Subject: Hand exoskeleton for pianists

Dear design team,

We study how pianists learn fast movements. We need an exoskeleton for the right hand that plays the fingers of a relaxed wearer, each digit on its own. It should reach four strokes a second of about 30 degrees, in sessions of thirty minutes. The fingertips must stay bare, because feeling the keys is part of the experiment.

Each finger should bend at its knuckle from 5 degrees above straight to 45 below, and the thumb should swing through 35. Peak torque is 0.3 N m at each digit and 0.2 at the little finger, and must be capped there. A key resists with about 1 N. The fingers should be free to spread about 10 degrees either way.

It must fit different adults. Knuckles lie about 20 mm apart, with the middle two some 6 mm higher, and from hand to hand each sits a few millimetres further forward or back.  The wrist must be able to bend up 15 degrees, even on a short hand whose wrist is 75 mm behind the knuckles. Please keep what the hand carries under 550 g.

Our bench unit supplies 7.4 V at up to 10 A and a half-duplex 3.3 V serial bus, through a cable with a 7-pin GX16 plug. It has inputs for a stop contact and for a "power live" signal. The wearer needs a stop within reach of the free hand, about a metre of cable away, and releasing it must never restart anything.

It is used indoors, in dry rooms, by trained staff. We expect to need ten a year. This is a mid-priced research instrument: cost matters, but less than fit and safety.

The builder is a small instrument firm with machining, sheet metal, 3D printing, sewing and electronics benches, and outside suppliers for moulding, casting, rubber, springs and finishing.

Kind regards,
Head of laboratory

The designer's answer:

**What a key stroke asks of a knuckle**

A 30 degree stroke at 4 Hz peaks at 2π × 4 × 15 = 377 degrees a second. Pressing a key with 1 N at a fingertip 100 mm ahead takes 0.10 N m. Swinging a 50 g finger takes about 0.03 N m more (1.7 × 10⁻⁴ kg m² × 165 rad/s²), and the moving links about 0.01. The running torque is therefore near 0.14 N m, and the rest of the 0.3 N m peak must also reverse the motor's own rotor.

**Turning about a knuckle that no hinge can reach**

A hinge beside each knuckle is the simplest answer. With fingers 17 mm wide at a 20.5 mm pitch, it has 3.5 mm to live in. A 2.3 mm bearing leaves 1.2 mm for the arm and all clearance, so the fingers could not close. A curved slide above the knuckle is the second option. At 38 mm radius it rubs on a lever 38 times that of a 2 mm pin, which is poor for a relaxed hand.

I choose a double parallelogram that turns its output about the knuckle from above. Its two base pivots lie 38 and 61 mm from the knuckle, on a line rising at 50 degrees toward the wrist. The front rocker has pins at 31 and 54 mm, and the rear rocker is 31 mm long. Two bars carry the motion to the output link. A linkage is 17.4 mm wide over its pin heads and tails, which leaves 3.1 mm to its neighbour.

**Where the motors go**

Motors on the table with sheathed cables would take 125 g off the hand. But 180 degrees of bends at a friction of 0.1 lose 27 percent of the pull, and the loss reverses with every stroke. The motors therefore ride on the hand.

Each digit gets the same coreless serial-bus servo: 35 x 13 x 24 mm, 25 g, 0.6 N m at stall, with its own driver and encoder. It gives about 500 degrees a second at 0.2 N m, against the 377 and 0.14 needed at the knuckle. Reversing its own geared-up rotor takes torque too, which these sums leave out. A programmed current limit is meant to cap it at 0.3 N m, or 0.2 for the little finger.

The case is 24 mm long along its output axis, more than the finger pitch, so four cannot stand abreast. The index and little servos stand 22 mm ahead of the middle two. A 17 mm crank and a pushrod of 42 or 18 mm form a third parallelogram, so the knuckle turns exactly as far as the servo. The crank lags the rockers by 22 degrees. That keeps it within 37 degrees of square to the rod and the rod's force at 22 N. Without the lag it would be 59 degrees off, and the force 34 N.

**Links and pivots for ten sets a year**

The links, brackets and housings make 24 different shapes. Moulds for ten sets a year cannot pay, and aluminium links of the same shape would weigh nearly three times as much. They are sintered in PA12, and their seats for bearings, pins, journals and bushes are reamed. Of the printed finger links the lower bar is loaded hardest: 11.5 N at the cuff bends it over 38 mm, giving about 10 MPa at its middle pivot.

Every link pivot has two 2 x 5 x 2.3 mm ball bearings on a 2 mm stainless pin with a clip, 72 bearings in the four linkages. A vee on each bracket stops the front rocker 3 degrees past the range.

**Holding a finger that slides and spreads**

The wearer's knuckle is never exactly on the machine's axis. Each cuff therefore slides 8 mm along a rail, and the rail turns on a 7 mm journal above the knuckle, 15 degrees either way. The rail is milled acetal, because journal and slide both run dry. At full reach 8.8 N bends it over 25 mm at its 5.5 x 4 mm neck, which is 15 MPa.

A foam-lined saddle pushes the finger down. A 1 mm polyurethane band, widened to an 18 mm sling underneath, lifts it. A thumbscrew raises a small bridge to take up the band's slack.

**The thumb**

The thumb's axis points forward and inward, 24 degrees off the hand's length. Its servo drives a yoke, and the cuff sits 36 mm off the axis, so 0.3 N m is 8.3 N there. That force acts 58 mm ahead of the horn and tilts it with 0.48 N m, so a rear leg of the yoke runs on an idler bearing behind the servo.

The thumb also slides, by 4 mm. A plain 18 mm bush under 0.39 N m of tilt would carry 22 N at each edge and drag with some 9 N, as much as the drive's own push. I buy a 5 mm ball spline rated for 1.0 N m of tilt.

**Staying on the hand, clear of the wrist**

A 2 mm aluminium plate, rolled to 70 mm radius and padded with 3 mm of foam, carries everything. With four fingers at peak torque the cuffs lift it with 38 N, 29 mm ahead of the knuckles. The palm strap holds it 30 mm behind them while the plate's rear presses on the hand at 77 mm, so the strap pulls 38 × 106 / 47 = 86 N. The thumb at its peak adds up to 15 N. A second strap holds the rear.

The plate ends at 77 mm over the wrist, and two ears run on beside it to carry that strap. The wiring deck stands on a spine, and its underside is cut away for a forearm raised 20 degrees.

Each finger's bracket, linkage and servo form one module. It slides on a key in the plate and is clamped by two screws from below, through slots in the pad. The thumb module slides 19 mm under its own slotted plate.

**Power, stop and cables**

Five servos at their limit draw up to 4.5 A, and 9 A if all stall without it, within the 10 A supply. Their leads meet on a fused hub board under a cover at the wrist. One 1.2 m sleeved trunk runs to a box screwed to the table on the free hand's side.

In the box a start button pulls in a relay that holds itself. One contact of the latching stop button opens the relay's coil, so releasing the button restarts nothing. The other contact tells the bench unit to switch off. There are no brakes; how easily a dead drive yields to the hand is to be tested.

**Building and servicing**

Bearings and inserts go in first. Each linkage is pinned on its bracket at the bench, then gets its servo, horn and crank. The deck goes on the plate, then the middle and ring modules, index and little, and last the thumb. Leads are plugged in, the cover is closed, the pad is glued and the straps are threaded. With the cover off, a finger module comes away with two screws and one plug.

**Check against the brief**

- Speed: the rating covers it, 500 against 377 degrees a second. Four strokes a second within the current limit isn't shown: the rotor's inertia must come from the servo's maker and go into the torque sum. Thirty minutes without overheating: to be tested.
- Torque: 0.3 and 0.2 N m are within the servo's 0.6. The cap isn't proven, as gear friction and a rotor stopped short both shift the torque; it must be measured at each cuff, blocked and in motion, and the current limit set from that.
- Range: met, fingers 10 up and 50 down, thumb 40 degrees.
- Bare fingertips: met for the fingers; the rails end 57 mm ahead of the knuckles. The thumb's cuff is 20 mm long and is to be tried on short thumbs.
- Spread: met with straight fingers that move aside together, up to 15 degrees. Missed when a neighbour is bent further or stays put. Bare fingers touch a still neighbour too, but only after 4 to 5 degrees, when the middle joints, some 45 mm ahead of the knuckles, have closed the 3.5 mm gap. The bands leave just 1 mm between middle and ring, or about 2 degrees. Is spreading together enough?
- Fit: partly met fore and aft, with 8, 6, 3 and 5 mm of setting from index to little finger, though the middle and ring modules can close on their outer neighbours by only 3 mm. Height is met: the middle two axes stand 6 mm above the others. The pitch is fixed at 20.5 mm, and only the swivelling rails make up for other hands. Longer pushrods must set the middle and ring servos further back, and their slots must grow; the room at the deck and over the raised forearm has to be worked out. Is one pitch enough for your wearers?
- Wrist: partly met, 20 degrees on the short hand, for a wrist that passes between the plate's padded ears, 59 mm apart; wider ones are to be tested. Some adults have them, so the ears must stand further apart; how far, and where the thumb post then goes, has to be worked out.
- Mass under 550 g: to be weighed. The budget is 410 g on the hand and 45 g for the box. The pieces add up to about 523 g with the box, over budget but inside the limit.
- Supply, bus and plug: met. Power-live signal: met, 3 V on the plug's sixth pin from behind the relay. Stop: met. Cable: met, 1.2 m.
- Cost: not costed; parts and bench hours for ten a year have to be priced before release.

Three weak spots remain. Play in rail, journal and gears adds up to an estimated 1.9 degrees at the cuff, still to be measured. Nothing but the fitter limits band tension: half a turn past snug is the rule. Too tight a band can stop a finger's blood, so a light spring must draw it snug and the screw only lock the bridge. The screw's thread carries the bridge, and no spring can move it there; how the bridge slides freely and is then locked has to be worked out, and the spring's force is to be tested. Strap comfort at peak load is to be tested.

The model that follows has none of these springs, longer pushrods or wider-set ears yet. All three hold up its release: the springs for safety, the others for fit.

design.py (build123d, millimetres) builds the pieces and their assembly, and ends with product, the parts list, where each made piece names the folder of its shop programs. Its other words: bodies: what moves as one, the first standing still; joins: how the copies of a body hold; joints: a tree, each at 0 in the pose drawn; stops: copies that meet at the end of a range; loops: pins that close a linkage; couples: gears, screws, belts and cables; cables: drawn only; order: each copy with the way it comes from, and how far; show: about six seconds of the product at work; stands: false if it is held, hung or bolted down; mounted: what a wall, door or bench holds; yearly: how many are made in a year; spec: the ratings, loads, sizes and flows of such a product; drives: what moves each axis; tools: tool points with their payload. Part 1 of 3:

FILE: design.py
"""Hand exoskeleton for pianists, right hand: four remote-centre finger linkages and a thumb yoke, one servo each."""
from collections import defaultdict
from math import acos, atan2, copysign, cos, degrees, hypot, radians, sin, sqrt, tan

from build123d import *


# ---- Fingers: x across the hand, y toward the wrist; flexion turns about +x through the knuckle
PITCH = 20.5
EXTENSION, FLEXION, OVERTRAVEL = 10, 50, 3  # range at the knuckle
# knuckle centre (x, y, z); servo axis height; pushrod length; crank offset; lengths of the cradle's sleeve and foot; screw angles on the arch;
# how far the foot and its screw stand ahead of the servo's axis
ROWS = {
    "inner": dict(knuckle=(PITCH / 2, 0, 60), servo_z=103.2, pushrod=42, offset=0, sleeve=9, foot=23, bracket_angle=8, cradle_angle=24, ahead=7),
    "outer": dict(knuckle=(3 * PITCH / 2, 2, 54), servo_z=98, pushrod=18, offset=2.7, sleeve=13, foot=16, bracket_angle=25, cradle_angle=33, ahead=0),
}
# row, side, flexion as drawn, spread of the cuff, size of the cuff
FINGERS = {
    "index": ("outer", 1, 22, 10, "wide"),
    "middle": ("inner", 1, 4.5, 3.5, "wide"),
    "ring": ("inner", -1, 7.5, 3, "wide"),
    "little": ("outer", -1, 41, 3, "narrow"),
}
# Each finger's module slides in slots of the base plate, to put its remote centre on the wearer's knuckle
SETTINGS = {"index": (-6, 2), "middle": (-6, 0), "ring": (-3, 0), "little": (-2, 3)}
MODULE_GAP = 3  # neighbours butt foot to foot after so much, before a crank can meet the servo behind it

# ---- Double parallelogram: base pivots A and B lie on a line through the knuckle O
BASE_ANGLE = 50
OA, AB, AC, CD = 38, 23, 31, 23
CRANK, CRANK_LEAD = 17, 22  # crank and rear rocker arm, and their angle behind the rockers
EYE_R, BAR_W, FORK_W, FORK_GAP = 3.5, 7.5, 14, 8.2
BAR_CHANNEL, BAR_LAND = (4.5, 5), 5  # width and depth of the channel under a bar that only pushes and pulls, and how far from a pivot it ends
SPIGOT_D, SPIGOT_H = 2.9, 0.2  # bears on a bearing's inner ring only
LEAD_IN = 0.3
FRONT_WEB = [(-3.5, 9), (0, 9), (3.5, 16), (3.5, 26), (2, 26), (-3.5, 15)]
REAR_WEB = [(-3.5, 5), (5, 5), (5.5, 7), (1, 14.5), (-3.5, 14.5)]
OUTPUT_SIDE = [(6.5, 13), (6.5, 18), (5, 27), (5.5, 58.5), (-11.5, 54.8), (-10.5, 24), (-5.3, 18.8), (-5.3, 13)]
OUTPUT_FOOT_W, OUTPUT_WAIST, OUTPUT_SLOT = 11.5, 27, (-5, 24)
OUTPUT_POCKET, OUTPUT_POCKET_DEPTH = [(-5, 35.5, 1.5), (3.5, 35.5, 1.5), (3.5, 49, 1.5), (-5, 49, 1.5)], 1.4  # inside each cheek
STOP_LENGTH, BRACKET_SCREW, BRACKET_FOOT_W = 8.5, 26, 10
BRACKET_WINDOW = [(30, 20, 1.5), (39, 20, 1.5), (39, 41, 1), (33, 33, 1.5)]
WEB_T, WEB_TOP, WEB_BAR = 4, 39, 4  # joins bracket and cradle, and takes the pushrod's reaction
KEY_Y, KEY_SIZE, KEY_PLAY = 41, (3, 5, 1.6), 0.3  # under the foot, in a slot of the base plate
CRANK_T, HUB_R, CRANK_PILOT, CRANK_HOLE, CRANK_SEAT, CRANK_PRESS = 3, 7.5, 4.7, 1.8, 3, 0.03

# ---- Pivots: 682ZZ ball bearings on 2 mm pins with DIN 6799 1.5 clips
BORE, BEARING_D, BEARING_W, SHOULDER_D = 2, 5, 2.3, 4.2
SEAT_D = BEARING_D - 0.05  # a press in nylon
PIN_D, PIN_HEAD_D, PIN_HEAD_H, PIN_TAIL, PIN_PLAY = 1.99, 4.8, 1.2, 1.2, 0.3
GROOVE_D, GROOVE_W, CLIP_D, CLIP_T = 1.5, 0.45, 4, 0.4
LONG_GRIP = FORK_W + PIN_PLAY

# ---- Servo: origin on the output axis at the case's face, +x into the case
SERVO_L, SERVO_W, SERVO_H, SERVO_AXIS = 24, 13, 35, 6.5
SERVO_HOLES = [(y, z) for z in (-12.5, -24) for y in (-3.5, 3.5)]  # tapped M2 in the case's face
SERVO_SCREWS = [SERVO_HOLES[0], SERVO_HOLES[-1]]  # a diagonal pair holds the case against the drive's reaction
SPLINE_D, SPLINE_TEETH, SPLINE_END = 5, 15, -3.2
HORN_D, HORN_T, HORN_FACE, HORN_PCD = 14, 2.5, -4, 11
GROMMET, WIRE_D = 1, 1
RIBS, RIB_SIZE, RIB_PITCH = 4, (1, 9, 1.2), 2.2
POCKET_PLAY, CRADLE_WALL, CRADLE_FACE, CRADLE_TOE_W, CRADLE_VENT = 0.2, 1.6, 2.5, 9, (2.5, 20)
CRADLE_W = SERVO_W + 2 * (POCKET_PLAY + CRADLE_WALL)

# ---- Arched base plate, pad and straps
ARCH_R, CROWN, PLATE_T, PLATE_ANGLE, PLATE_Y, PLATE_CORNER = 70, 74, 2, 41, (15, 98), 4
ARCH_Z = CROWN - ARCH_R
WRIST_AT, WRIST_EXTENSION = (75, 49), 20  # (y, z) of the axis of a short hand's wrist, and how far the forearm rises about it
WRIST_BAY, BAY_CORNER, PAD_LIP = (28, 77), 10, 1.5  # half angle and y at which the plate ends, but for an ear each side of the wrist; the pad stands proud there
PLATE_STEP, PLATE_STEP_Y = 4, 45  # beside the little finger the plate is so many degrees narrower
SLOT_ANGLE, SLOT_W, SLOT_L, SLOT_CORNER, WINDOW_CORNER = 36.3, 3.5, 21, 0.8, 3  # a strap's end is 2 thick with its hook tab
PLATE_WINDOWS = [(side * angle, half, y0, y1) for side in (-1, 1) for angle, half, y0, y1 in ((10, 5, 47, 68), (25.5, 3.5, 52, 64))]  # middle and half angle, from y, to y
PAD_T, PAD_HOLE, PAD_NOTCH = 3, 5.5, 2  # the notches begin so many degrees inside the straps' slots
STRAP_W, STRAP_T = 20, 1
STRAP_KNEE, STRAP_TURN, STRAP_BEND, STRAP_TAIL, TAB_L = 16, 55, 10, 13, 11  # a strap's end below the plate's edge; its hook tab begins TAB_L above the knee
STRAPS = {  # where each lies, the height and corner radius of its belly, and how its ends lean in on the thumb's side and the other
    "palm": (30, 31, 12, (-2, 5)),
    "wrist": (84, 27, 24, (3, 3)),
}
SINK_D, SINK_HOLE, WAFER_D, WAFER_H = 4.6, 2.2, 4.5, 0.6

# ---- Finger cuff: origin on the finger's axis under the thumbscrew
CUFF_REACH, CUFF_TRAVEL = 29, (-3, 5)  # the cuff slides both ways on its rail to take up a knuckle that is off the axis
RAIL_W, RAIL_T, RAIL_Z, RAIL_L = 5.5, 3, 11.5, 57
ROOT_T, ROOT_L, ROOT_W, HEEL_R, RAIL_NECK = 4, 24, 11, 4, 8  # the rail is deeper and wider where its bending load is greatest
RAIL_LUG, RAIL_CORNER, RAIL_PLAY = (11, 10), 1.6, 0.25
RAIL_FLOAT = 0.15  # the play over and under the rail, which is backlash at the cuff
SPREAD, SWIVEL_D, SWIVEL_PLAY, SWIVEL_FLOAT = 15, 7, 0.03, 0.1  # the rail's journal stands over the knuckle and turns freely, so many degrees each way
SWIVEL_FILLET, SWIVEL_PILOT, KEEPER_D, KEEPER_T = 0.5, (2, 7), 8, 0.8  # an ISO 7093 M2.5 washer keeps the journal in its bore
FOOT_Z, SWIVEL_H = RAIL_Z + ROOT_T + SWIVEL_FLOAT, OUTPUT_SLOT[1] + SWIVEL_FLOAT - RAIL_Z
CUFF_L, CUFF_W, SADDLE_Z, CAP_TOP, CAP_BLEND, BLOCK_TOP = 39, 14.5, 7, 17.5, 1.2, 21.5
TOWER, TOWER_TOP, TOWER_WELL = [(12.4, 17, 2), (10, 10.4, 1.5)], 29.5, 7.6  # width, length and corner facet at its foot and top
SPLIT_Z = RAIL_Z + RAIL_T + RAIL_FLOAT
SEAT_R, LINER_T, LINER_L, LINER_ANGLE = {"wide": 9.5, "narrow": 8.5}, 1, 24, 33
CUFF_SCREWS, CUFF_SCREW_Z = (10, 29.5), 16.4
BAND_W, BAND_T, BAND_X, BAND_NECK, BAND_END, BAND_EYE, BAND_SLOT = 10, 1, 7.9, 6.2, 4.9, 5.5, 11
SLING_W = 18  # under the digit the band widens to a sling
SLING_FLARE = (SLING_W - BAND_W) / 2
GUIDE_W, GUIDE_L, GUIDE_H, GUIDE_GAP = 19, 14.5, 3.5, 3
BRIDGE_W, BRIDGE_L, BRIDGE_T, BRIDGE_Z, BRIDGE_TRAVEL = 16, 15, 2.5, 34, (-2, 6)
BUSH_D, BUSH_PRESS, BUSH_L, BUSH_FLANGE_D, BUSH_FLANGE_T = 6.5, 0.05, 5.5, 8.5, 1
BUSH_NECK_D, BUSH_NECK_L, BUSH_LIP_D = 5.6, 2.2, 6.4  # the band's eyes snap in under the lip
KNOB_D, KNOB_H, THREAD_D, THREAD_PITCH, SHANK_L = 13, 4, 4, 0.7, 25.5
KNOB_EDGE, KNOB_FACE, THREAD_L, THREAD_LEAD_IN = 0.4, (11.4, 0.3), SHANK_L - 1.5, 0.2  # the head's face stands a little proud of its knurled rim
TIP_BORE, TIP_D, TIP_WALL, TIP_TAIL, WASHER_D, WASHER_T = 3, 2.95, 4.8, 0.8, 7, 0.5  # the tip turns in the cap and bears on an ISO 7089 M3 washer
TIP_GROOVE_D, TIP_GROOVE_W, TIP_CLIP_D, TIP_CLIP_T, TIP_CLIP_RUN = 2.3, 0.65, 6, 0.6, 4.2  # DIN 6799 2.3
TIP_GRIP, TIP_POCKET = WASHER_T + TIP_WALL + PIN_PLAY, TIP_CLIP_D + 0.8

# ---- Thumb module: origin on the horn's face, +y into the servo
THUMB_AT, THUMB_YAW, THUMB_RANGE = (63.5, 64, 40.5), 24, (-30, 10)
HOUSING_W, HOUSING_Y, HOUSING_TAPER, HOUSING_BOTTOM, HOUSING_BACK = 22, (1.5, 37.5), (25, 6.5), -7.5, 4.5
CLAMP_Y, HOUSING_SLOPE = 17, 17
TONGUE = (4.3, 12.4, 1.7)  # on the housing, in the thumb plate's slot: it takes the drive's reaction
HOUSING_BEVEL = (2.5, 3)  # on its outer lower edge, round which the yoke's frame swings
LUG_Y, LUG_R, LUG_W = (0.5, 5.5), 21, 4  # this lug stops the raised yoke; the pressed yoke lays its lip on the housing's sole
THUMB_PLATE_Z, THUMB_PLATE_T, THUMB_SLOT = 79, 2, (4.5, 68.5, 100)
THUMB_PLATE = [(36, 69.5), (55.5, 69.5), (56.5, 61), (76.5, 68.5), (78, 84), (76.5, 102), (56, 102), (47, 91), (36, 91)]
POST_X, POST_Y, POST_ANGLE, POST_SCREWS = (36, 46), (70, 91), 32, (75, 86)
POST_FOOT, POST_RELIEF = (33.6, PLATE_Y[1], 66), 34.6  # inner edge, rear end and top of the foot; from this angle outward it leaves the strap's slot open
DISC_R, DISC_T, YOKE_ARM, ARM_SIZE, YOKE_LEG_T, YOKE_GAP = 8.5, 3.5, (13.5, -13.5), (4, 5.4), 3, 0.3
# Under the housing the arm widens to a hollow frame. Of the cuff's 0.48 N m of tilt it takes 0.38 to the idler, and leaves 0.1 on the horn
FRAME_R, FRAME_LIP, FRAME_KEEL = 12.3, 12.5, [(-5, -20.5, 3), (8.5, -23, 4)]  # its trough round the housing, the reach of its lip, its lower corners
FRAME_CORE, FRAME_BULKHEAD = [(-6.4, -12.6, 0.5), (-4, -19.3, 1.8), (8, -21.6, 2.8), (13.5, -14.4, 1), (10.2, -9.6, 0.5), (1.5, -16.2, 13.5)], 8
FRAME_NOSE = [((-1, -DISC_T, -16), (0.7, 0.5, 0.35)), ((1, -DISC_T, -17.5), (0, 0.45, 0.85))]  # a point and the normal of the two faces that taper it to the hub
HUB_WEB, HUB_GAP, HUB_TOE = 1.8, (1.5, 1), (1, -15, 2.5)  # the hub hangs on a thin tongue, clear of the web, and gives the horn torque but little tilt
YOKE_WEB = [(11.5, -1, 5), (0, -3, -16), (9.5, -1, -18.5), (14.5, -1, -13.5), (16.5, -1, 4), (13, -11, -13.5)]  # corners of the faceted web under the barrel
BARREL_AT, BARREL_TURN, BARREL_DIP, BARREL_D, BARREL_L = (14, -7, 12.5), 44, 27.5, 14.5, 21
BARREL_BACK, ROD_D, ROD_L, ROD_TRAVEL, ROD_EDGE = 4, 5, 65.6, 4, 0.3
# The rod is the shaft of a ball spline, size 5 (IKO LSAG5): it rolls under the drive's 0.39 N m of tilt and 0.16 of twist, against 1.0 and 1.8 rated
NUT_D, NUT_L, NUT_PRESS, NUT_KEYWAY, ROD_TRACK = 10, 18, 0.05, (2, 6, 1.2), (0.6, 0.3)  # a ball track's radius and depth
ROD_GROOVE_D, ROD_GROOVE_W, ROD_TAIL, ROD_CLIP_D, ROD_CLIP_T = 3.2, 0.65, 1, 7, 0.6  # a DIN 6799 3.2 clip behind the nut keeps the rod in
ROD_IN = NUT_L + ROD_TRAVEL / 2 + ROD_CLIP_T + ROD_TAIL  # it stands in the middle of its travel
KEY_PIN_L, KEY_PIN_SEAT = 4, 1.95  # an ISO 2338 pin in the nut's keyway
ROD_FLAT, ROD_FLAT_L, ROD_HOLE, ROD_AT, ROD_SCREWS = 1.5, 18, 2.2, (21, 13), (-4, 4.5)
THUMB_REACH, THUMB_ROLL, THUMB_CUFF_L = 57.5, 17, 20
THUMB_SIDE = [(-15.5, 9.5, 0.8), (9.5, 9.5, 9.4), (9.5, -11, 0.5), (12, -11, 0.5), (26.5, -2, 1), (26.5, 7, 0), (20, 7, 0), (20, 17.5, 0.5),
              (16, 17.5, 0.5), (16, 10.2, 0.5), (11.7, 10.2, 1.5), (11, 14, 1), (6, 16, 1), (-6, 16, 1), (-15.5, 13.5, 0.8)]
THUMB_BLOCK_TOP, THUMB_BRIDGE_Z, THUMB_BRIDGE_TRAVEL, THUMB_BAND_X, THUMB_SLIT = 19.5, 25.5, (0, 7), 8.7, 1.6
THUMB_POCKET, THUMB_POCKET_FLOOR = [(11.5, -8.8, 1), (24.5, -0.8, 1), (24.5, 5, 1), (11.5, 5, 1)], 3.5  # lightens the flange from behind, round the boss of its insert
JAW_T, JAW_LIP, JAW_SCREW = 4, 2, (21, 3.5)
THUMB_LINER = (15, 19)

# ---- Wrist end: deck, hub board and cable cover stand on a spine, above the raised forearm
DECK_W, DECK_Y, DECK_Z, DECK_T, DECK_H = 62, (91.5, 109), 84, 1.3, 6
COVER_T, COVER_TOP, COVER_R, COVER_SCREWS = 1.2, 103.2, (3, 9.4), [(-27.5, 81), (27.5, 81)]  # its radii in front and behind
SPINE_W, SPINE_TOP, SPINE_SCREWS, SPINE_WINDOW = 10, 87, (61, 72.5), [(76, 76.5, 1), (88, 79, 1.5), (88, 84.5, 1.5), (76, 83, 1.5)]
SPINE_BLEND = 2  # where the spine meets the shelf
BOARD_X, BOARD_W, BOARD_T, BOARD_Z, BOARD_HOLES = (-19.5, 31), 17, 1.6, 86, [(-2.8, -5.5), (28.3, 4)]
BOARD_Y, BOARD_RESTS = sum(DECK_Y) / 2, [(-17.5, -6.5), (-17.5, 6.5), (10, 7), (28.5, -6.5)]
SOCKETS = {name: (3.3 + 5 * k, -3.5) for k, name in enumerate(("little", "ring", "middle", "index", "thumb"))}
SOCKET_SIZE, TRUNK_SOCKET, TRUNK_PEG, TRUNK_D = (3.8, 10, 8), (22, 13, 7.5), 4.6, 6  # JST EH, 3 ways; Molex Micro-Fit 3.0, 2 x 3 ways, mated
VOLTS, SUPPLY_AMPS, STALL_AMPS = 7.4, 10, 1.8
BOARD_HOLE, PIN_PITCH, SLEEVE_D = 2.2, 2.5, 4.5
ANCHOR_W, ANCHOR_T, TIE_W, TIE_T = 6, 3.5, 2.5, 1
# the tongues that the cables are tied to: the tie's place, x along the cable and z out of the tongue, and how far the tongue reaches back to the deck
ANCHORS = {"Trunk tie": (Plane((-DECK_W / 2 - ANCHOR_T, BOARD_Y, 76), x_dir=(0, 0, -1), z_dir=(-1, 0, 0)).location, 8), "Thumb tie": (Pos(39.5, 105, 76), 11.5)}

# ---- Stop box: screwed to the table on the free hand's side, at the end of 1.2 m of trunk
BOX_AT, BOX_SIZE, BOX_WALL, LID_T = (72, 181, 0), (30, 84, 29), 1.4, 2
BOX_SCREWS, BOX_BOSS_R, BOX_AXIS, STOP_Y, START_Y = [(-16, -26), (16, 26)], 3.2, 15, -20.5, 5
EARS, EAR_R, EAR_T, EAR_HOLE = (42, 28), 5, 2.5, 4.5  # how far apart, across and along; for two 4 mm screws
INLET_D, INLET_DEPTH, STOP_D, STOP_DEPTH, START_D, START_LUG = 16, 10, 16, 17, 7, (2.5, 18)  # GX16 panel plug; 16 mm stop switch; 7 mm push switch
STOP_LUGS = (-4.5, -1.5, 1.5, 4.5)  # x of the report contact's two lugs, then of the coil contact's
RELAY_BOARD_W, RELAY_BOARD_Y, RELAY_BOARD_T, RELAY_BOARD_Z, RELAY_BOARD_HOLES = 25, (-33, 29.5), 1, 4, [(-6.5, -26), (8, 25.5)]
RELAY_BOARD_RESTS = [(-5, 12), (-5, 26), (9, 5), (9, -20)]
RELAY_SIZE, RELAY_Y = (20, 12.5, 9.7), -6  # Panasonic DK1a
# The lid's and the inlet's leads end in keyed plugs, no two alike: place on the relay board, turn, ways, pitch, and width and height when mated
JST_PH, JST_VH = (2, 4.5, 8), (3.96, 8.5, 16.5)
BOX_SOCKETS = {"Stop socket": ((-8.7, 6), 90, 4, *JST_PH), "Start socket": ((-8.7, 15.2), 90, 2, *JST_PH), "Signal socket": ((-8.7, 24.5), 90, 3, *JST_PH),
               "Power socket": ((4.5, 14.8), 0, 2, *JST_VH)}
TRUNK_PADS = [(2.5, -30.8), (-2, -30.8), (-5.5, -31.3)]  # rail, minus, bus; the trunk is soldered on before the board goes in
COIL_AT, COIL_R, COIL_TURNS = (0, 163), 24, 4  # the spare length of the trunk lies coiled on the table

BELOW, ABOVE = (Align.CENTER, Align.CENTER, Align.MAX), (Align.CENTER, Align.CENTER, Align.MIN)
TO_X, TO_Y = Rot(0, 90, 0), Rot(-90, 0, 0)  # turn +z to +x, and to +y


# ================================================================ outlines and cutters
def polar(length, lean):
    """(y, z) of a link of that length that leans forward from upright."""
    return (-length * sin(radians(lean)), length * cos(radians(lean)))


def on_base_line(length):
    return polar(length, BASE_ANGLE - 90)


def belt_outline(circles):
    """The outline stretched round circles (u, v, r), given anticlockwise."""
    touch = []
    for (u0, v0, r0), (u1, v1, r1) in zip(circles, circles[1:] + circles[:1]):
        touch.append(atan2(v1 - v0, u1 - u0) - acos((r0 - r1) / hypot(u1 - u0, v1 - v0)))
    rim = lambda c, a: (c[0] + c[2] * cos(a), c[1] + c[2] * sin(a))
    with BuildSketch() as outline:
        with BuildLine():
            for k, circle in enumerate(circles):
                start, end = touch[k - 1], touch[k]
                ThreePointArc(rim(circle, start), rim(circle, start + (end - start) % radians(360) / 2), rim(circle, end))
                Line(rim(circle, end), rim(circles[(k + 1) % len(circles)], end))
        make_face()
    return outline.sketch


def corner(before, at, after):
    """Where the radius at a corner (u, v, r) starts and ends, the way in, and how far it turns (left is positive)."""
    a, b, c = (Vector(p[0], p[1]) for p in (before, at, after))
    into, out = (b - a).normalized(), (c - b).normalized()
    turn = atan2(into.cross(out).Z, into.dot(out))
    back = at[2] * tan(abs(turn) / 2)
    return b - into * back, b + out * back, into, degrees(turn)


def rounded_outline(points):
    """A polygon of corners (u, v, radius)."""
    corners = [corner(points[k - 1], p, points[(k + 1) % len(points)]) for k, p in enumerate(points)]
    with BuildSketch() as outline:
        with BuildLine():
            for k, (start, end, into, _) in enumerate(corners):
                Line(corners[k - 1][1], start)
                if points[k][2]:
                    TangentArc(start, end, tangent=into)
        make_face()
    return outline.sketch


def strip_outline(path, thickness):
    """The section of a strip whose middle follows the corners (u, v, radius)."""
    corners = [corner(*path[k - 1:k + 2]) for k in range(1, len(path) - 1)]
    first, last = Vector(*path[0][:2]), Vector(*path[-1][:2])
    ways = [c[2] for c in corners] + [(last - corners[-1][1]).normalized()]
    with BuildSketch() as outline:
        with BuildLine():
            ends = []
            for side in (thickness / 2, -thickness / 2):
                aside = [Vector(-way.Y, way.X) * side for way in ways]
                here = first + aside[0]
                for k, (start, end, into, _) in enumerate(corners):
                    Line(here, start + aside[k])
                    here = end + aside[k + 1]
                    TangentArc(start + aside[k], here, tangent=into)
                Line(here, last + aside[-1])
                ends.append((first + aside[0], last + aside[-1]))
            for pair in zip(*ends):
                Line(*pair)
        make_face()
    return outline.sketch


def arc_outline(inner, outer, half_angle):
    """A sector of a ring, symmetric about the sketch's second axis."""
    at = lambda r, a: (r * sin(radians(a)), r * cos(radians(a)))
    with BuildSketch() as outline:
        with BuildLine():
            for r in (inner, outer):
                ThreePointArc(at(r, -half_angle), at(r, 0), at(r, half_angle))
            for a in (-half_angle, half_angle):
                Line(at(inner, a), at(outer, a))
        make_face()
    return outline.sketch


def turned(profile):
    """A body of revolution about z from its half section (r, z)."""
    with BuildPart() as body:
        with BuildSketch(Plane.XZ):
            Polygon(*profile, align=None)
        revolve(axis=Axis.Z)
    return body.part


def blind_hole(d, depth, lead=LEAD_IN):
    """A hole down from z = 0, with a lead-in."""
    return turned([(0, -depth), (d / 2, -depth), (d / 2, -lead), (d / 2 + lead + 0.2, 0.2), (0, 0.2)])


def insert_hole(thread, length):
    return blind_hole(thread + 1, length + 1, 0.2)


def bearing_seats():
    """Two seats along x through a bar, with a shoulder between them."""
    half, r = BAR_W / 2, SEAT_D / 2
    side = [(SHOULDER_D / 2, half - BEARING_W), (r, half - BEARING_W), (r, half - LEAD_IN), (r + LEAD_IN, half), (0, half)]
    return TO_X * turned(side + [(u, -v) for u, v in reversed(side)])


def pin_hole(x0, x1):
    r = BORE / 2
    return TO_X * turned([(0, x0), (r + LEAD_IN, x0), (r, x0 + LEAD_IN), (r, x1 - LEAD_IN), (r + LEAD_IN, x1), (0, x1)])


def spigot():
    return turned([(0, 0), (SPIGOT_D / 2 + SPIGOT_H, 0), (SPIGOT_D / 2, SPIGOT_H), (0, SPIGOT_H)])


def fork_spigots():
    return [Rot(0, way * 90, 0) * Pos(0, 0, -FORK_GAP / 2) * spigot() for way in (1, -1)]


def slot_key(width, length, height):
    """A round-ended key along y that stands so high on either side of z = 0, with lead-ins."""
    with BuildPart() as key:
        with BuildSketch():
            SlotOverall(length, width, rotation=90)
        extrude(amount=height, both=True)
        chamfer(key.faces().filter_by(Axis.Z).edges(), LEAD_IN)
    return key.part


def on_arch(angle, y, radius=ARCH_R):
    """A place on the base plate, z outward."""
    return Pos(0, y, ARCH_Z) * Rot(0, angle, 0) * Pos(0, 0, radius)


def foot_insert(angle, y):
    """The mouth of an insert in a foot that stands on the base plate, z toward the plate."""
    return on_arch(angle, y) * Rot(180, 0, 0)


def arch(radius=ARCH_R):
    """All that lies under the base plate's upper face."""
    return Pos(0, 0, ARCH_Z) * TO_Y * Rot(0, 0, 90) * Solid.make_cylinder(radius, 2 * PLATE_Y[1])


def forearm():
    """The room of the wearer's forearm, with the wrist bent up."""
    wrist = Pos(0, *WRIST_AT)
    return wrist * Rot(WRIST_EXTENSION, 0, 0) * wrist.inverse() * arch(ARCH_R - PLATE_T - PAD_T)


# ================================================================ where things stand
def knuckle_place(row, side):
    x, y, z = ROWS[row]["knuckle"]
    return Pos(side * x, y, z)


def servo_axis(row):
    """(y, z) of the servo's axis: one pushrod behind pivot B, so that crank and rear rocker stay parallel."""
    sizes = ROWS[row]
    y, z = (a + b for a, b in zip(sizes["knuckle"][1:], on_base_line(OA + AB)))
    return y + sqrt(sizes["pushrod"] ** 2 - (z - sizes["servo_z"]) ** 2), sizes["servo_z"]


def servo_place(row, side):
    x = ROWS[row]["knuckle"][0] - FORK_GAP / 2 - ROWS[row]["offset"] - HORN_FACE
    return Pos(side * x, *servo_axis(row)) * Rot(0, 0, 90 - side * 90)


def module_screws(row, side):
    """(angle, y) of the screws under the bracket and under the cradle."""
    return [(side * ROWS[row]["bracket_angle"], ROWS[row]["knuckle"][1] + BRACKET_SCREW), (side * ROWS[row]["cradle_angle"], servo_axis(row)[0] - ROWS[row]["ahead"])]


def module_key(row, side):
    return side * ROWS[row]["bracket_angle"], ROWS[row]["knuckle"][1] + KEY_Y


def setting_slot(name, at, width, length):
    """(angle, y, width, length) of the slot in which something of that size runs through a finger's setting."""
    ahead, behind = SETTINGS[name]
    return at[0], at[1] + (ahead + behind) / 2, width, length + behind - ahead


def plate_step(side, y):
    return PLATE_STEP if side < 0 and y < PLATE_STEP_Y else 0


DECK_FEET = [(0, y) for y in SPINE_SCREWS]
POST_FEET = [(POST_ANGLE, y) for y in POST_SCREWS]
PLATE_HOLES = DECK_FEET + POST_FEET
SCREW_SLOTS = [setting_slot(name, at, SINK_HOLE, 2) for name, (row, side, *_) in FINGERS.items() for at in module_screws(row, side)]
KEY_SLOTS = [setting_slot(name, module_key(row, side), KEY_SIZE[0] + KEY_PLAY, KEY_SIZE[1] + KEY_PLAY) for name, (row, side, *_) in FINGERS.items()]
PAD_SLOTS = [(angle, y, PAD_HOLE, length - width + PAD_HOLE) for angle, y, width, length in SCREW_SLOTS]  # a driver reaches the modules' screws through the pad
PLATE_SLOTS = [(side * (SLOT_ANGLE - plate_step(side, y)), y) for side in (-1, 1) for y, *_ in STRAPS.values()]
# middle and half angle, from y, to y
PAD_NOTCHES = [(angle + copysign(PLATE_STEP, angle), PLATE_STEP + PAD_NOTCH, y - SLOT_L / 2, y + SLOT_L / 2) for angle, y in PLATE_SLOTS]
POST_TOPS = [(sum(POST_X) / 2, y) for y in POST_SCREWS]
HORN_HOLES = [polar(HORN_PCD / 2, 90 * k) for k in range(4)]
REAR_ARM = polar(CRANK, -CRANK_LEAD)

THUMB = Pos(THUMB_AT) * Rot(0, 0, -THUMB_YAW)
THUMB_SERVO = Plane(origin=(0, -HORN_FACE, 0), x_dir=(0, 1, 0), z_dir=(0, 0, -1)).location
BARREL = Pos(BARREL_AT) * Rot(0, 0, BARREL_TURN) * Rot(BARREL_DIP, 0, 0)
ROLLED = BARREL * Rot(0, THUMB_ROLL, 0)
ROD_REAR = ROD_IN - BARREL_L
ROD_HOLES = [THUMB_REACH + ROD_REAR - y for y in ROD_SCREWS]  # from the rod's rear end
HOUSING_TOP = THUMB_PLATE_Z - THUMB_AT[2]
THUMB_SLOT_X = (THUMB * Pos(0, CLAMP_Y, 0)).position.X
LEG_Y = HOUSING_Y[1] + YOKE_GAP
HUB_MOUTH, IDLER_MOUTH = (Pos(0, y, 0) * Rot(90, 0, 0) for y in (-DISC_T, LEG_Y))
BARREL_MOUTH, BARREL_DEPTH = BARREL * Pos(0, -BARREL_L, 0) * Rot(90, 0, 0), ROD_IN + ROD_TRAVEL / 2
KEY_PIN_MOUTH = ROLLED * Pos(BARREL_D / 2, NUT_L / 2 - BARREL_L, 0) * TO_X
ARM_ANGLE = degrees(atan2(YOKE_ARM[1], YOKE_ARM[0]))


def band_path(bridge_z, left, right):
    """A band's middle line: over the bridge, down the left, round the digit, up the right and over the bridge again."""
    top, neck = bridge_z + BRIDGE_T + BAND_T / 2, bridge_z - 2
    over = top + BAND_T + 0.05
    return [(BAND_END, top, 0), (-BAND_NECK, top, 1.5), (-BAND_NECK, neck, 3), *left, *right, (BAND_NECK, neck, 3), (BAND_NECK, over, 1.5), (-BAND_END, over, 0)]


def finger_band_path(size):
    left = [(-BAND_X, 21, 12), *({"wide": [(-BAND_X, 7, 6), (-10.6, -10.2, 8.4)], "narrow": [(-BAND_X, -8, 7.2)]}[size])]
    return band_path(BRIDGE_Z, left, [(-x, z, r) for x, z, r in reversed(left)])


def thumb_band_path():
    return band_path(THUMB_BRIDGE_Z, [(-16.3, 14.2, 2), (-16.8, -3, 9.5), (-6, -10.5, 10)], [(THUMB_BAND_X, -9, 7), (THUMB_BAND_X, 17, 4)])


def sling_bends(path):
    """Which two corners of a band lie under the digit."""
    return sorted(sorted(range(len(path)), key=lambda k: path[k][1])[:2])


def sling_path(path):
    """A band's two lowest bends, and the flare before and after them."""
    first, last = sling_bends(path)
    (start, _, into, _), (_, end, _, _) = (corner(*path[k - 1:k + 2]) for k in (first, last))
    out = (Vector(*path[last + 1][:2]) - end).normalized()
    start, end = start - into * (SLING_FLARE + 0.2), end + out * (SLING_FLARE + 0.2)
    return [(start.X, start.Y, 0), path[first], path[last], (end.X, end.Y, 0)]


def strap_end(name, side):
    """The knee of a strap's end: the end comes down this place's z, and turns toward its -x."""
    y, _, _, leans = STRAPS[name]
    edge = on_arch(side * (PLATE_ANGLE - plate_step(side, y) + 0.9), 0, ARCH_R + STRAP_T / 2 + 0.35)
    return Pos(edge.position) * Rot(0, 0, 90 - side * 90) * Rot(0, leans[side < 0], 0) * Pos(0, 0, -STRAP_KNEE)


def lap_path(inset, above, beyond):
    """A layer that lies so far inside a strap's end, from above its knee to beyond it."""
    short = inset * tan(radians(STRAP_TURN / 2))
    x, z = polar(beyond - short, 180 - STRAP_TURN)
    return [(-inset, above, 0), (-inset, short, STRAP_BEND - inset), (x - inset, z + short, 0)]


def tab_path():
    return lap_path(STRAP_T, TAB_L, STRAP_TAIL)


def strap_path(name):
    """A strap's middle line: each end goes up through its slot, round the plate's edge, and lays its hook tab back on the strap's loops."""
    (y, belly, bend, _), clear = STRAPS[name], STRAP_T / 2 + 0.35
    over, under = ARCH_R + clear, ARCH_R - PLATE_T - clear

    def end(side):
        slot, rim = (side * (angle - plate_step(side, y)) for angle in (SLOT_ANGLE, PLATE_ANGLE))
        at = lambda angle, radius: on_arch(angle, 0, radius).position
        layer = lambda inset: [((strap_end(name, side) * Pos(x, 0, z)).position, r) for x, z, r in lap_path(inset, STRAP_KNEE, STRAP_TAIL)]
        (edge, _), *tail = layer(0)
        (top, _), knee, (low, _) = layer(2 * STRAP_T + 0.03)
        close = Axis(top, knee[0] - top).intersect(Axis(at(slot, under), at(rim, under) - at(slot, under)))
        sole = Axis(low, low - knee[0]).intersect(Plane.XY.offset(belly))
        eye = [(p, 1.5) for p in (edge, at(slot, over), at(slot, under), close)]
        return [(p.X, p.Z, r) for p, r in (*tail[::-1], *eye, knee, (sole, bend))]

    return end(1) + end(-1)[::-1]


# ================================================================ finger linkage
def make_bar(length, seats):
    """A bar along z with a pair of bearings at each pivot."""
    with BuildPart() as bar:
        with BuildSketch(Plane.YZ):
            SlotCenterPoint((0, length / 2), (0, length), 2 * EYE_R)
        extrude(amount=BAR_W / 2, both=True)
        with Locations(*[(0, 0, z) for z in seats]):
            add(bearing_seats(), mode=Mode.SUBTRACT)
        if len(seats) == 2:
            with BuildSketch(Plane.XZ.offset(-EYE_R)):
                with Locations((0, length / 2)):
                    RectangleRounded(BAR_CHANNEL[0], length - 2 * BAR_LAND, 1.5)
            extrude(amount=BAR_CHANNEL[1], mode=Mode.SUBTRACT)
    return bar.part


def make_upper_bar():
    return make_bar(OA, (0, OA))


def make_lower_bar():
    return make_bar(OA + AB, (0, OA, OA + AB))


def make_long_pushrod():
    return make_bar(ROWS["inner"]["pushrod"], (0, ROWS["inner"]["pushrod"]))


def make_short_pushrod():
    return make_bar(ROWS["outer"]["pushrod"], (0, ROWS["outer"]["pushrod"]))


def make_rocker(outline, web, pivots):
    """Two cheeks joined by a web that the bars never sweep."""
    with BuildPart() as rocker:
        for x in (FORK_GAP / 2, -FORK_W / 2):
            extrude(Plane.YZ.offset(x) * belt_outline([(*p, EYE_R) for p in outline]), amount=(FORK_W - FORK_GAP) / 2, dir=(1, 0, 0))
        with BuildSketch(Plane.YZ):
            Polygon(*web, align=None)
        extrude(amount=FORK_GAP / 2, both=True)
        with Locations(*[(0, *p) for p in pivots]):
            add(fork_spigots())
            add(pin_hole(-FORK_W / 2, FORK_W / 2), mode=Mode.SUBTRACT)
    return rocker.part


FRONT_PIVOTS = [(0, 0), (0, AC), (0, AC + CD)]
REAR_PIVOTS = [(0, 0), REAR_ARM, (0, AC)]
OUTPUT_PIVOTS = [(0, AC), (0, AC + CD)]
SWIVEL_MOUTH = Pos(0, 0, FOOT_Z) * Rot(180, 0, 0)


def make_front_rocker():
    return make_rocker(FRONT_PIVOTS[::2], FRONT_WEB, FRONT_PIVOTS)


def make_rear_rocker():
    return make_rocker(REAR_PIVOTS, REAR_WEB, REAR_PIVOTS)


def make_output_link():
    """Origin at the knuckle centre."""
    foot, top = OUTPUT_SIDE[0][1], AC + CD + 2 * EYE_R
    with BuildPart() as link:
        with BuildSketch(Plane.YZ) as side:
            Polygon(*OUTPUT_SIDE, align=None)
            fillet(side.vertices().filter_by(lambda v: v.Y > foot + 1), 0.8)
        extrude(amount=FORK_W / 2, both=True)
        with BuildSketch(Plane.XZ):
            Polygon((OUTPUT_FOOT_W / 2, foot), (FORK_W / 2, foot), (FORK_W / 2, OUTPUT_WAIST), align=None)
            mirror(about=Plane.YZ)
        extrude(amount=top, both=True, mode=Mode.SUBTRACT)
        with Locations((0, *OUTPUT_SLOT)):
            Box(FORK_GAP, top, top, align=(Align.CENTER, Align.MIN, Align.MIN), mode=Mode.SUBTRACT)
        with Locations((0, OUTPUT_SLOT[0], OUTPUT_SLOT[1] + 2)):
            Box(FORK_GAP, 4, AC - 6, align=(Align.CENTER, Align.MAX, Align.MIN), mode=Mode.SUBTRACT)  # thins the front wall
        extrude(Plane.YZ * rounded_outline(OUTPUT_POCKET), amount=FORK_GAP / 2 + OUTPUT_POCKET_DEPTH, both=True, mode=Mode.SUBTRACT)
        # the cheek on the clip's side is bevelled at its top
        with BuildSketch(Plane.XY.offset(AC + CD + 2)):
            Polygon((-FORK_GAP / 2, 0), (-FORK_GAP / 2, 6), (-FORK_GAP / 2 - 2, 6), align=None)
        extrude(amount=2 * EYE_R, mode=Mode.SUBTRACT)
        with Locations(*[(0, *p) for p in OUTPUT_PIVOTS]):
            add(fork_spigots())
            add(pin_hole(-FORK_W / 2, FORK_W / 2), mode=Mode.SUBTRACT)
        # the rail's bore and room for its washer; the skirt behind the rail's heel ends the spread
        with Locations((0, HEEL_R + SWIVEL_FLOAT, FOOT_Z)):
            Box(FORK_W, top, top, align=(Align.CENTER, Align.MAX, Align.MAX), mode=Mode.SUBTRACT)
        with Locations((0, *OUTPUT_SLOT)):
            Box(KEEPER_D + 0.8, top, KEEPER_T + 0.6, align=(Align.CENTER, Align.MIN, Align.MIN), mode=Mode.SUBTRACT)
        add(SWIVEL_MOUTH * blind_hole(SWIVEL_D, OUTPUT_SLOT[1] - FOOT_Z), mode=Mode.SUBTRACT)
    return link.part


def make_bracket(row, side):
    """Carries pivots A and B and, in the same print, the servo; the vee at pivot A stops the front rocker just past the range. Origin at the knuckle centre."""
    a, b = Vector(*on_base_line(OA)), Vector(*on_base_line(OA + AB))
    bent, stretched = FLEXION + OVERTRAVEL, -EXTENSION - OVERTRAVEL
    front = a + Vector(*polar(STOP_LENGTH, bent)) + Vector(*polar(EYE_R, bent + 90))
    rear = a + Vector(*polar(STOP_LENGTH, stretched)) + Vector(*polar(EYE_R, stretched - 90))
    apex = a - Vector(*polar(EYE_R / sin(radians(bent - stretched) / 2), (bent + stretched) / 2))
    local = knuckle_place(row, side).inverse()
    seat = local * servo_place(row, side)
    web_ends = (b.X + EYE_R - 0.5, seat.position.Y - CRADLE_W / 2 + 1)
    with BuildPart() as bracket:
        with BuildSketch(Plane.YZ):
            Polygon((front.X, front.Y - 3), (a.X - 3, a.Y - 7.5), (a.X + 4, a.Y - 7.5), (rear.X + 2.5, rear.Y - 0.5), *[(p.X, p.Y) for p in (rear, apex, front)], align=None)
        extrude(amount=FORK_W / 2, both=True)
        with Locations((0, a.X, a.Y)), GridLocations(BAR_W + FORK_W, 0, 2, 1):
            Cylinder(EYE_R + 0.6, FORK_W, rotation=(0, 90, 0), mode=Mode.SUBTRACT)
        blade = belt_outline([(a.X, a.Y, EYE_R), (a.X, EYE_R, EYE_R), (b.X, EYE_R, EYE_R), (b.X, b.Y, EYE_R)])
        extrude(Plane.YZ * blade, amount=BAR_W / 2, both=True)
        foot = [(a.X - 4.5, 0, 0), (b.X + EYE_R + 0.5, 0, 0), (b.X + EYE_R + 0.5, 16, 1), (a.X + 7, 16, 0), (a.X + 5, 19, 1), (a.X - 4.5, 19, 1)]
        extrude(Plane.YZ * rounded_outline(foot), amount=BRACKET_FOOT_W / 2, both=True)
        extrude(Plane.YZ * rounded_outline(BRACKET_WINDOW), amount=FORK_W, both=True, mode=Mode.SUBTRACT)
        with BuildSketch(Plane.YZ):
            span = web_ends[1] - web_ends[0]
            with Locations((sum(web_ends) / 2, WEB_TOP)):
                Rectangle(span, WEB_TOP, align=(Align.CENTER, Align.MAX))
            if span > 4 * WEB_BAR:
                with Locations((sum(web_ends) / 2, WEB_TOP - WEB_BAR)):
                    RectangleRounded(span - WEB_BAR, WEB_TOP + ROWS[row]["knuckle"][2] - CROWN - 2 * WEB_BAR, 3, align=(Align.CENTER, Align.MAX), mode=Mode.SUBTRACT)
        extrude(amount=WEB_T / 2, both=True)
        add(seat * cradle(row))
        add([local * arch(), local * forearm()], mode=Mode.SUBTRACT)
        add(local * on_arch(*module_key(row, side)) * slot_key(*KEY_SIZE))
        with Locations((0, a.X, a.Y), (0, b.X, b.Y)):
            add(bearing_seats(), mode=Mode.SUBTRACT)
        add([local * foot_insert(*h) * insert_hole(2, 4) for h in module_screws(row, side)], mode=Mode.SUBTRACT)
    return bracket.part


def make_index_bracket():
    return make_bracket(*FINGERS["index"][:2])


def make_middle_bracket():
    return make_bracket(*FINGERS["middle"][:2])


def make_ring_bracket():
    return mirror(make_middle_bracket(), Plane.YZ)


def make_little_bracket():
    return mirror(make_index_bracket(), Plane.YZ)


def make_crank_blank():
    """Origin on the horn's face; the hub's hole pilots on the head of the horn's screw."""
    with BuildPart() as crank:
        with BuildSketch():
            add(belt_outline([(0, 0, HUB_R), (0, CRANK, EYE_R)]))
            Circle(CRANK_PILOT / 2, mode=Mode.SUBTRACT)
        extrude(amount=CRANK_T)
    return crank.part


def make_crank():
    with BuildPart() as crank:
        add(make_crank_blank())
        with Locations(*[(*hole, CRANK_T) for hole in HORN_HOLES]):
            Hole(CRANK_HOLE / 2)
        add(Pos(0, CRANK, CRANK_T) * blind_hole(CRANK_SEAT, CRANK_T), mode=Mode.SUBTRACT)
    return crank.part


def servo_pocket(length):
    """The servo's room along +x, with a lead-in at its mouth."""
    with BuildPart() as pocket:
        for x, extra in ((0, 0), (length - 0.5, 0), (length, 0.5)):
            with BuildSketch(Plane.YZ.offset(x)):
                with Locations((0, SERVO_AXIS - SERVO_H / 2)):
                    RectangleRounded(SERVO_W + 2 * (POCKET_PLAY + extra), SERVO_H + 2 * (POCKET_PLAY + extra), 1 + extra)
        loft(ruled=True)
    return pocket.part


def cradle(row):
    """A vented sleeve round the servo, on a foot that is yet to be cut to the arch."""
    top, floor = SERVO_AXIS + POCKET_PLAY + CRADLE_WALL, SERVO_AXIS - SERVO_H - POCKET_PLAY
    sleeve, foot, bottom = ROWS[row]["sleeve"], ROWS[row]["foot"], top - 2 * SERVO_H
    # the inner foot reaches forward to butt on the outer cradle
    reach = servo_axis(row)[0] - servo_axis("outer")[0] - CRADLE_W / 2 - MODULE_GAP if row == "inner" else CRADLE_TOE_W / 2
    half, heel, sole = CRADLE_W / 2, CRADLE_TOE_W / 2 - ROWS[row]["ahead"], floor - CRADLE_WALL
    # behind its foot the inner sleeve hangs over the wrist, and is rounded there
    under = [(heel, bottom, 0), (heel, sole, 0), (half, sole, 3)] if row == "inner" else [(half, bottom, 0)]
    side = lambda z, radius: Plane.YZ * rounded_outline([(-half, bottom, 0), *under, (half, z, radius), (-half, z, radius)])
    with BuildPart() as seat:
        extrude(side(top, 2.5), amount=sleeve, dir=(1, 0, 0))
        extrude(side(-HORN_D / 2 - 1, 0), amount=CRADLE_FACE, dir=(-1, 0, 0))
        with Locations((0, heel, bottom)):
            Box(foot, heel + reach, floor - 0.7 - bottom, align=(Align.MIN, Align.MAX, Align.MIN))
        add(servo_pocket(sleeve), mode=Mode.SUBTRACT)
        with BuildSketch(Plane.XZ):
            with Locations((sleeve / 2 + 0.5, SERVO_AXIS - SERVO_H / 2)):
                RectangleRounded(sleeve - 2 * CRADLE_VENT[0] - 1, CRADLE_VENT[1], 1.2)
        extrude(amount=CRADLE_W, both=True, mode=Mode.SUBTRACT)
        with BuildSketch(Plane.YZ):
            with Locations(*SERVO_SCREWS):
                Circle(2.3 / 2)
        extrude(amount=-CRADLE_FACE, mode=Mode.SUBTRACT)
    return seat.part


def clip_end(grip, d=PIN_D, groove_d=GROOVE_D, groove_w=GROOVE_W, tail=PIN_TAIL):
    """The half section of a pin's end from the clip's groove to the tip."""
    tip = -grip - groove_w - tail
    return [(d / 2, -grip), (groove_d / 2, -grip), (groove_d / 2, -grip - groove_w), (d / 2, -grip - groove_w), (d / 2, tip + LEAD_IN), (d / 2 - LEAD_IN, tip), (0, tip)]


def pin_profile(grip, neck):
    """neck: the half section from under the head to where the shank begins."""
    under, r = neck[0][1], PIN_HEAD_D / 2
    top = under + PIN_HEAD_H
    return [(0, top), (r - LEAD_IN, top), (r, top - LEAD_IN), (r, under), *neck, *clip_end(grip)]


PIVOT_NECK = [(SPIGOT_D / 2, SPIGOT_H), (SPIGOT_D / 2, 0), (PIN_D / 2, 0)]


def crank_grip(row):
    return CRANK_T + ROWS[row]["offset"] + FORK_GAP - SPIGOT_H


def crank_neck(row):
    """A seat that is pressed into the crank, and a spacer that reaches across to the pushrod's inner ring."""
    seat, shoulder = (CRANK_SEAT + CRANK_PRESS) / 2, -CRANK_T - ROWS[row]["offset"] - SPIGOT_H
    return [(seat, 0), (seat, LEAD_IN - CRANK_T), (SPIGOT_D / 2, -CRANK_T), (SPIGOT_D / 2, shoulder), (PIN_D / 2, shoulder)]


def make_pivot_pin():
    return turned(pin_profile(LONG_GRIP, PIVOT_NECK))

def make_crank_pin():
    return turned(pin_profile(crank_grip("inner"), crank_neck("inner")))


def make_long_crank_pin():
    return turned(pin_profile(crank_grip("outer"), crank_neck("outer")))


# ================================================================ cuffs
def both_sides(half):
    """Corners (u, v, ...) of an outline that is symmetric about its second axis, from those of one half."""
    return [*half, *[(-u, *rest) for u, *rest in reversed(half) if u]]


def rail_plan():
    """The heel's two flanks meet the output link's skirt at the ends of the spread; the lug limits the cuff's travel."""
    flank, half, lug = radians(SPREAD - 1), RAIL_W / 2, RAIL_LUG[0] / 2
    rear, front = (way * RAIL_LUG[1] / 2 - CUFF_REACH - sum(CUFF_TRAVEL) / 2 for way in (1, -1))
    return rounded_outline(both_sides([(0, HEEL_R / cos(flank), HEEL_R), (ROOT_W / 2, (HEEL_R - ROOT_W / 2 * sin(flank)) / cos(flank), 0.5), (ROOT_W / 2, -2, 2),
                                       (half, -RAIL_NECK, 5), (half, rear, RAIL_CORNER), (lug, rear, 0.5), (lug, front, 0.5), (half, front, RAIL_CORNER), (half, -RAIL_L, 1)])[::-1])


def root_room():
    """What the rail's root sweeps in a cuff."""
    half, axis = RAIL_W / 2 + RAIL_PLAY, CUFF_REACH + CUFF_TRAVEL[0]
    start = axis - ROOT_L - RAIL_PLAY
    return rounded_outline(both_sides([(half, start, 0), (half, axis - RAIL_NECK - 0.8, 0), (ROOT_W / 2 + RAIL_PLAY, axis - 2.3, 0)]))


def make_rail():
    """Origin under the journal."""
    r = (SWIVEL_D - SWIVEL_PLAY) / 2
    with BuildPart() as rail:
        extrude(rail_plan(), amount=ROOT_T, dir=(0, 0, 1))
        with Locations((0, -ROOT_L, RAIL_T)):
            Box(2 * ROOT_W, RAIL_L, ROOT_T, align=(Align.CENTER, Align.MAX, Align.MIN), mode=Mode.SUBTRACT)
        with BuildSketch(Plane.XZ):
            add(rounded_outline([(0, 0, 0), (r + SWIVEL_FILLET + 0.02, 0, 0), (r + SWIVEL_FILLET + 0.02, ROOT_T, 0), (r, ROOT_T, SWIVEL_FILLET),
                                 (r, SWIVEL_H - LEAD_IN, 0), (r - LEAD_IN, SWIVEL_H, 0), (0, SWIVEL_H, 0)]))
        revolve(axis=Axis.Z)
        add(Pos(0, 0, SWIVEL_H) * blind_hole(*SWIVEL_PILOT), mode=Mode.SUBTRACT)
    return rail.part


def make_saddle(size):
    seat = SEAT_R[size]
    with BuildPart() as saddle:
        with BuildSketch(Plane.XY.offset(SADDLE_Z)):
            SlotOverall(CUFF_L, CUFF_W, rotation=90)
        extrude(amount=SPLIT_Z - SADDLE_Z)
        fillet(saddle.faces().sort_by(Axis.Z)[0].edges(), 0.5)
        # guides for the band, open in the middle to take it in
        with BuildSketch(Plane.XY.offset(SPLIT_Z)):
            RectangleRounded(GUIDE_W, GUIDE_L, 1.2)
            with GridLocations(2 * BAND_X, 0, 2, 1):
                Rectangle(BAND_T + 0.3, BAND_SLOT, mode=Mode.SUBTRACT)
            with GridLocations(GUIDE_W, 0, 2, 1):
                Rectangle(GUIDE_W - 2 * BAND_X, GUIDE_GAP, mode=Mode.SUBTRACT)
        extrude(amount=-GUIDE_H)
        with Locations((0, 0, SEAT_R["wide"] - seat)):
            Cylinder(seat, CUFF_L, rotation=(90, 0, 0), mode=Mode.SUBTRACT)
        with BuildSketch(Plane.XY.offset(SPLIT_Z)):
            Rectangle(RAIL_W + 2 * RAIL_PLAY, CUFF_L)
            stop = (RAIL_LUG[1] + CUFF_TRAVEL[1] - CUFF_TRAVEL[0]) / 2
            end = [(RAIL_LUG[0] / 2 + RAIL_PLAY, stop), (RAIL_W / 2 + RAIL_CORNER, stop), (RAIL_W / 2, stop + RAIL_CORNER)]
            Polygon(*both_sides([(x, -y) for x, y in reversed(end)] + end), align=None)
            add(root_room())
        extrude(amount=-RAIL_T - 2 * RAIL_FLOAT, mode=Mode.SUBTRACT)
        with Locations((0, 0, SPLIT_Z)), GridLocations(*CUFF_SCREWS, 2, 2):
            add(blind_hole(1.25, 5, 0.2), mode=Mode.SUBTRACT)
    return saddle.part


def make_saddle_wide():
    return make_saddle("wide")


def make_saddle_narrow():
    return make_saddle("narrow")


def tip_seat(top, bottom):
    """The hole for a thumbscrew's tip, and the pocket under it in which its clip goes on."""
    with BuildPart() as seat:
        with BuildSketch(Plane.XY.offset(bottom)):
            SlotCenterPoint((0, TIP_CLIP_RUN / 2), (0, TIP_CLIP_RUN), TIP_POCKET)
        extrude(amount=top - TIP_WALL - bottom)
        add(Pos(0, 0, top) * blind_hole(TIP_BORE, TIP_WALL))
    return seat.part


def make_cap():
    with BuildPart() as cap:
        with BuildSketch(Plane.XY.offset(SPLIT_Z)):
            SlotOverall(CUFF_L, CUFF_W, rotation=90)
        extrude(amount=CAP_TOP - SPLIT_Z)
        fillet(cap.faces().sort_by(Axis.Z)[-1].edges(), CAP_BLEND)
        for z, width, length in ((CAP_TOP, 12, 23), (BLOCK_TOP, 8.5, 15)):
            with BuildSketch(Plane.XY.offset(z)):
                RectangleRounded(width, length, 1)
        loft()
        # the faceted tower round the thumbscrew's foot
        for z, (width, length, facet) in zip((CAP_TOP, TOWER_TOP), TOWER):
            with BuildSketch(Plane.XY.offset(z)) as section:
                Rectangle(width, length)
                chamfer(section.vertices(), facet)
        loft()
        add(Pos(0, 0, TOWER_TOP) * blind_hole(TOWER_WELL, TOWER_TOP - BLOCK_TOP), mode=Mode.SUBTRACT)
        extrude(Plane.XY.offset(SPLIT_Z) * root_room(), amount=RAIL_Z + ROOT_T + RAIL_PLAY - SPLIT_Z, dir=(0, 0, 1), mode=Mode.SUBTRACT)
        with Locations((0, 0, CAP_TOP)), GridLocations(*CUFF_SCREWS, 2, 2):
            CounterBoreHole(1.8 / 2, 3.6 / 2, CAP_TOP - CUFF_SCREW_Z)
        add(tip_seat(BLOCK_TOP, SPLIT_Z), mode=Mode.SUBTRACT)
    return cap.part


def make_liner(size):
    """Origin on the seat's axis."""
    with BuildPart() as liner:
        extrude(Plane.XZ * arc_outline(SEAT_R[size] - LINER_T, SEAT_R[size], LINER_ANGLE), amount=LINER_L / 2, both=True)
    return liner.part


def make_liner_wide():
    return make_liner("wide")


def make_liner_narrow():
    return make_liner("narrow")


def make_bridge():
    with BuildPart() as bridge:
        with BuildSketch():
            RectangleRounded(BRIDGE_W, BRIDGE_L, 2.2)
        extrude(amount=BRIDGE_T)
        fillet(bridge.faces().sort_by(Axis.Z)[-1].edges(), 0.5)
        inner, outer = BAND_NECK - BAND_T / 2 - 0.15, BAND_NECK + BAND_T / 2 + 0.2
        with BuildSketch(Plane.XZ):
            Polygon((inner, 0), (outer, 0), (outer, BRIDGE_T), (inner - 0.6, BRIDGE_T), (inner, BRIDGE_T - 0.6), align=None)
            mirror(about=Plane.YZ)
        extrude(amount=BAND_SLOT / 2, both=True, mode=Mode.SUBTRACT)
        with GridLocations(BRIDGE_W, 0, 2, 1):
            Box(BRIDGE_W - 2 * BAND_NECK, GUIDE_GAP, BRIDGE_T, align=ABOVE, mode=Mode.SUBTRACT)
        add(Rot(180, 0, 0) * blind_hole(BUSH_D, BRIDGE_T), mode=Mode.SUBTRACT)
    return bridge.part


def bush_profile():
    r, bore, neck, lip, under = (BUSH_D + BUSH_PRESS) / 2, THREAD_D / 2, BUSH_NECK_D / 2, BUSH_LIP_D / 2, BRIDGE_T + BUSH_NECK_L
    return [(bore, -BUSH_FLANGE_T), (BUSH_FLANGE_D / 2, -BUSH_FLANGE_T), (BUSH_FLANGE_D / 2, 0), (r, 0), (r, BRIDGE_T - LEAD_IN), (lip, BRIDGE_T),
            (neck, BRIDGE_T), (neck, under), (lip, under), (lip, BUSH_L - LEAD_IN), (lip - LEAD_IN, BUSH_L), (bore, BUSH_L)]


def make_bush():
    """The thumbscrew's nut; both ends of the band hook on its neck."""
    return turned(bush_profile())


def thumbscrew_profile():
    r, top, face, rim = KNOB_D / 2, SHANK_L + KNOB_H, KNOB_FACE[0] / 2, SHANK_L + KNOB_H - KNOB_FACE[1]
    return [(0, top), (face, top), (face, rim), (r - KNOB_EDGE, rim), (r, rim - KNOB_EDGE), (r, SHANK_L + KNOB_EDGE), (r - KNOB_EDGE, SHANK_L), (THREAD_D / 2, SHANK_L),
            (THREAD_D / 2, THREAD_LEAD_IN), (THREAD_D / 2 - THREAD_LEAD_IN, 0), (TIP_D / 2, 0), *clip_end(TIP_GRIP, TIP_D, TIP_GROOVE_D, TIP_GROOVE_W, TIP_TAIL)]


def make_thumbscrew():
    """Origin at the shoulder that bears on the washer."""
    return turned(thumbscrew_profile())


def make_band(path):
    with BuildPart() as band:
        extrude(Plane.XZ * strip_outline(sling_path(path), BAND_T), amount=SLING_W / 2, both=True)
        chamfer(band.edges().filter_by(lambda e: abs(e.length - BAND_T) < 0.001), SLING_FLARE)
        extrude(Plane.XZ * strip_outline(path, BAND_T), amount=BAND_W / 2, both=True)
        with Locations((0, 0, path[0][1])):
            Cylinder(BAND_EYE / 2, 4 * BAND_T, mode=Mode.SUBTRACT)
    return band.part


def make_band_wide():
    return make_band(finger_band_path("wide"))


def make_band_narrow():
    return make_band(finger_band_path("narrow"))


def make_thumb_band():
    return make_band(thumb_band_path())


# ================================================================ thumb module
def make_thumb_post():
    with BuildPart() as post:
        with BuildSketch(Plane.XY.offset(THUMB_PLATE_Z)):
            with Locations((sum(POST_X) / 2, sum(POST_Y) / 2)):
                RectangleRounded(POST_X[1] - POST_X[0], POST_Y[1] - POST_Y[0], 2)
        extrude(amount=-ARCH_R / 2)
        x, y, z = POST_FOOT
        with BuildSketch(Plane.XY.offset(z)):
            with Locations((x, POST_Y[0])):
                RectangleRounded(POST_X[1] - x, y - POST_Y[0], 2, align=Align.MIN)
        extrude(amount=-ARCH_R / 4)
        add(arch(), mode=Mode.SUBTRACT)
        strap = STRAPS["wrist"][0]
        with BuildSketch(Plane(on_arch(POST_RELIEF, strap))):
            RectangleRounded(SLOT_L, SLOT_L, SLOT_CORNER, align=(Align.MIN, Align.CENTER))
        extrude(amount=SLOT_L, both=True, mode=Mode.SUBTRACT)
        add([foot_insert(*h) * insert_hole(2, 4) for h in POST_FEET], mode=Mode.SUBTRACT)
        with Locations(*[(*p, THUMB_PLATE_Z) for p in POST_TOPS]):
            add(insert_hole(3, 5), mode=Mode.SUBTRACT)
    return post.part


def make_thumb_plate():
    width, y0, y1 = THUMB_SLOT
    with BuildPart() as plate:
        with BuildSketch():
            add(rounded_outline([(*p, 2.5) for p in THUMB_PLATE]))
            SlotCenterPoint((THUMB_SLOT_X, (y0 + y1) / 2), (THUMB_SLOT_X, y1 - width / 2), width, mode=Mode.SUBTRACT)
            with Locations(*POST_TOPS):
                Circle(3.4 / 2, mode=Mode.SUBTRACT)
        extrude(amount=THUMB_PLATE_T)
    return plate.part


def along(angle, out, aside, radius):
    """A corner (x, z, radius) so far out from the thumb's axis at that angle, and so far to the left."""
    return (*tuple(Vector(out, aside).rotate(Axis.Z, angle))[:2], radius)


def stop_lug():
    """The arm's flank meets it just past the range."""
    raised, flank, root = ARM_ANGLE - THUMB_RANGE[0] + OVERTRAVEL, ARM_SIZE[1] / 2, HOUSING_W / 2 - 2
    return [along(raised, root, flank, 0), along(raised, LUG_R, flank, 0.5), along(raised, LUG_R, flank + LUG_W, 1), (root, HORN_D / 2, 0)]


def frame_section():
    """From the arm round to the lip, which meets the housing's sole just past the range."""
    sole, flank, reach = THUMB_RANGE[1] + OVERTRAVEL, ARM_SIZE[1] / 2, hypot(*YOKE_ARM) + ARM_SIZE[0] / 2
    return rounded_outline([along(sole, 0, HOUSING_BOTTOM, 0), along(sole, -FRAME_LIP, HOUSING_BOTTOM, 0.8), *FRAME_KEEL,
                            along(ARM_ANGLE, reach, flank, 1.5), along(ARM_ANGLE, FRAME_R / 2, flank, 0)])
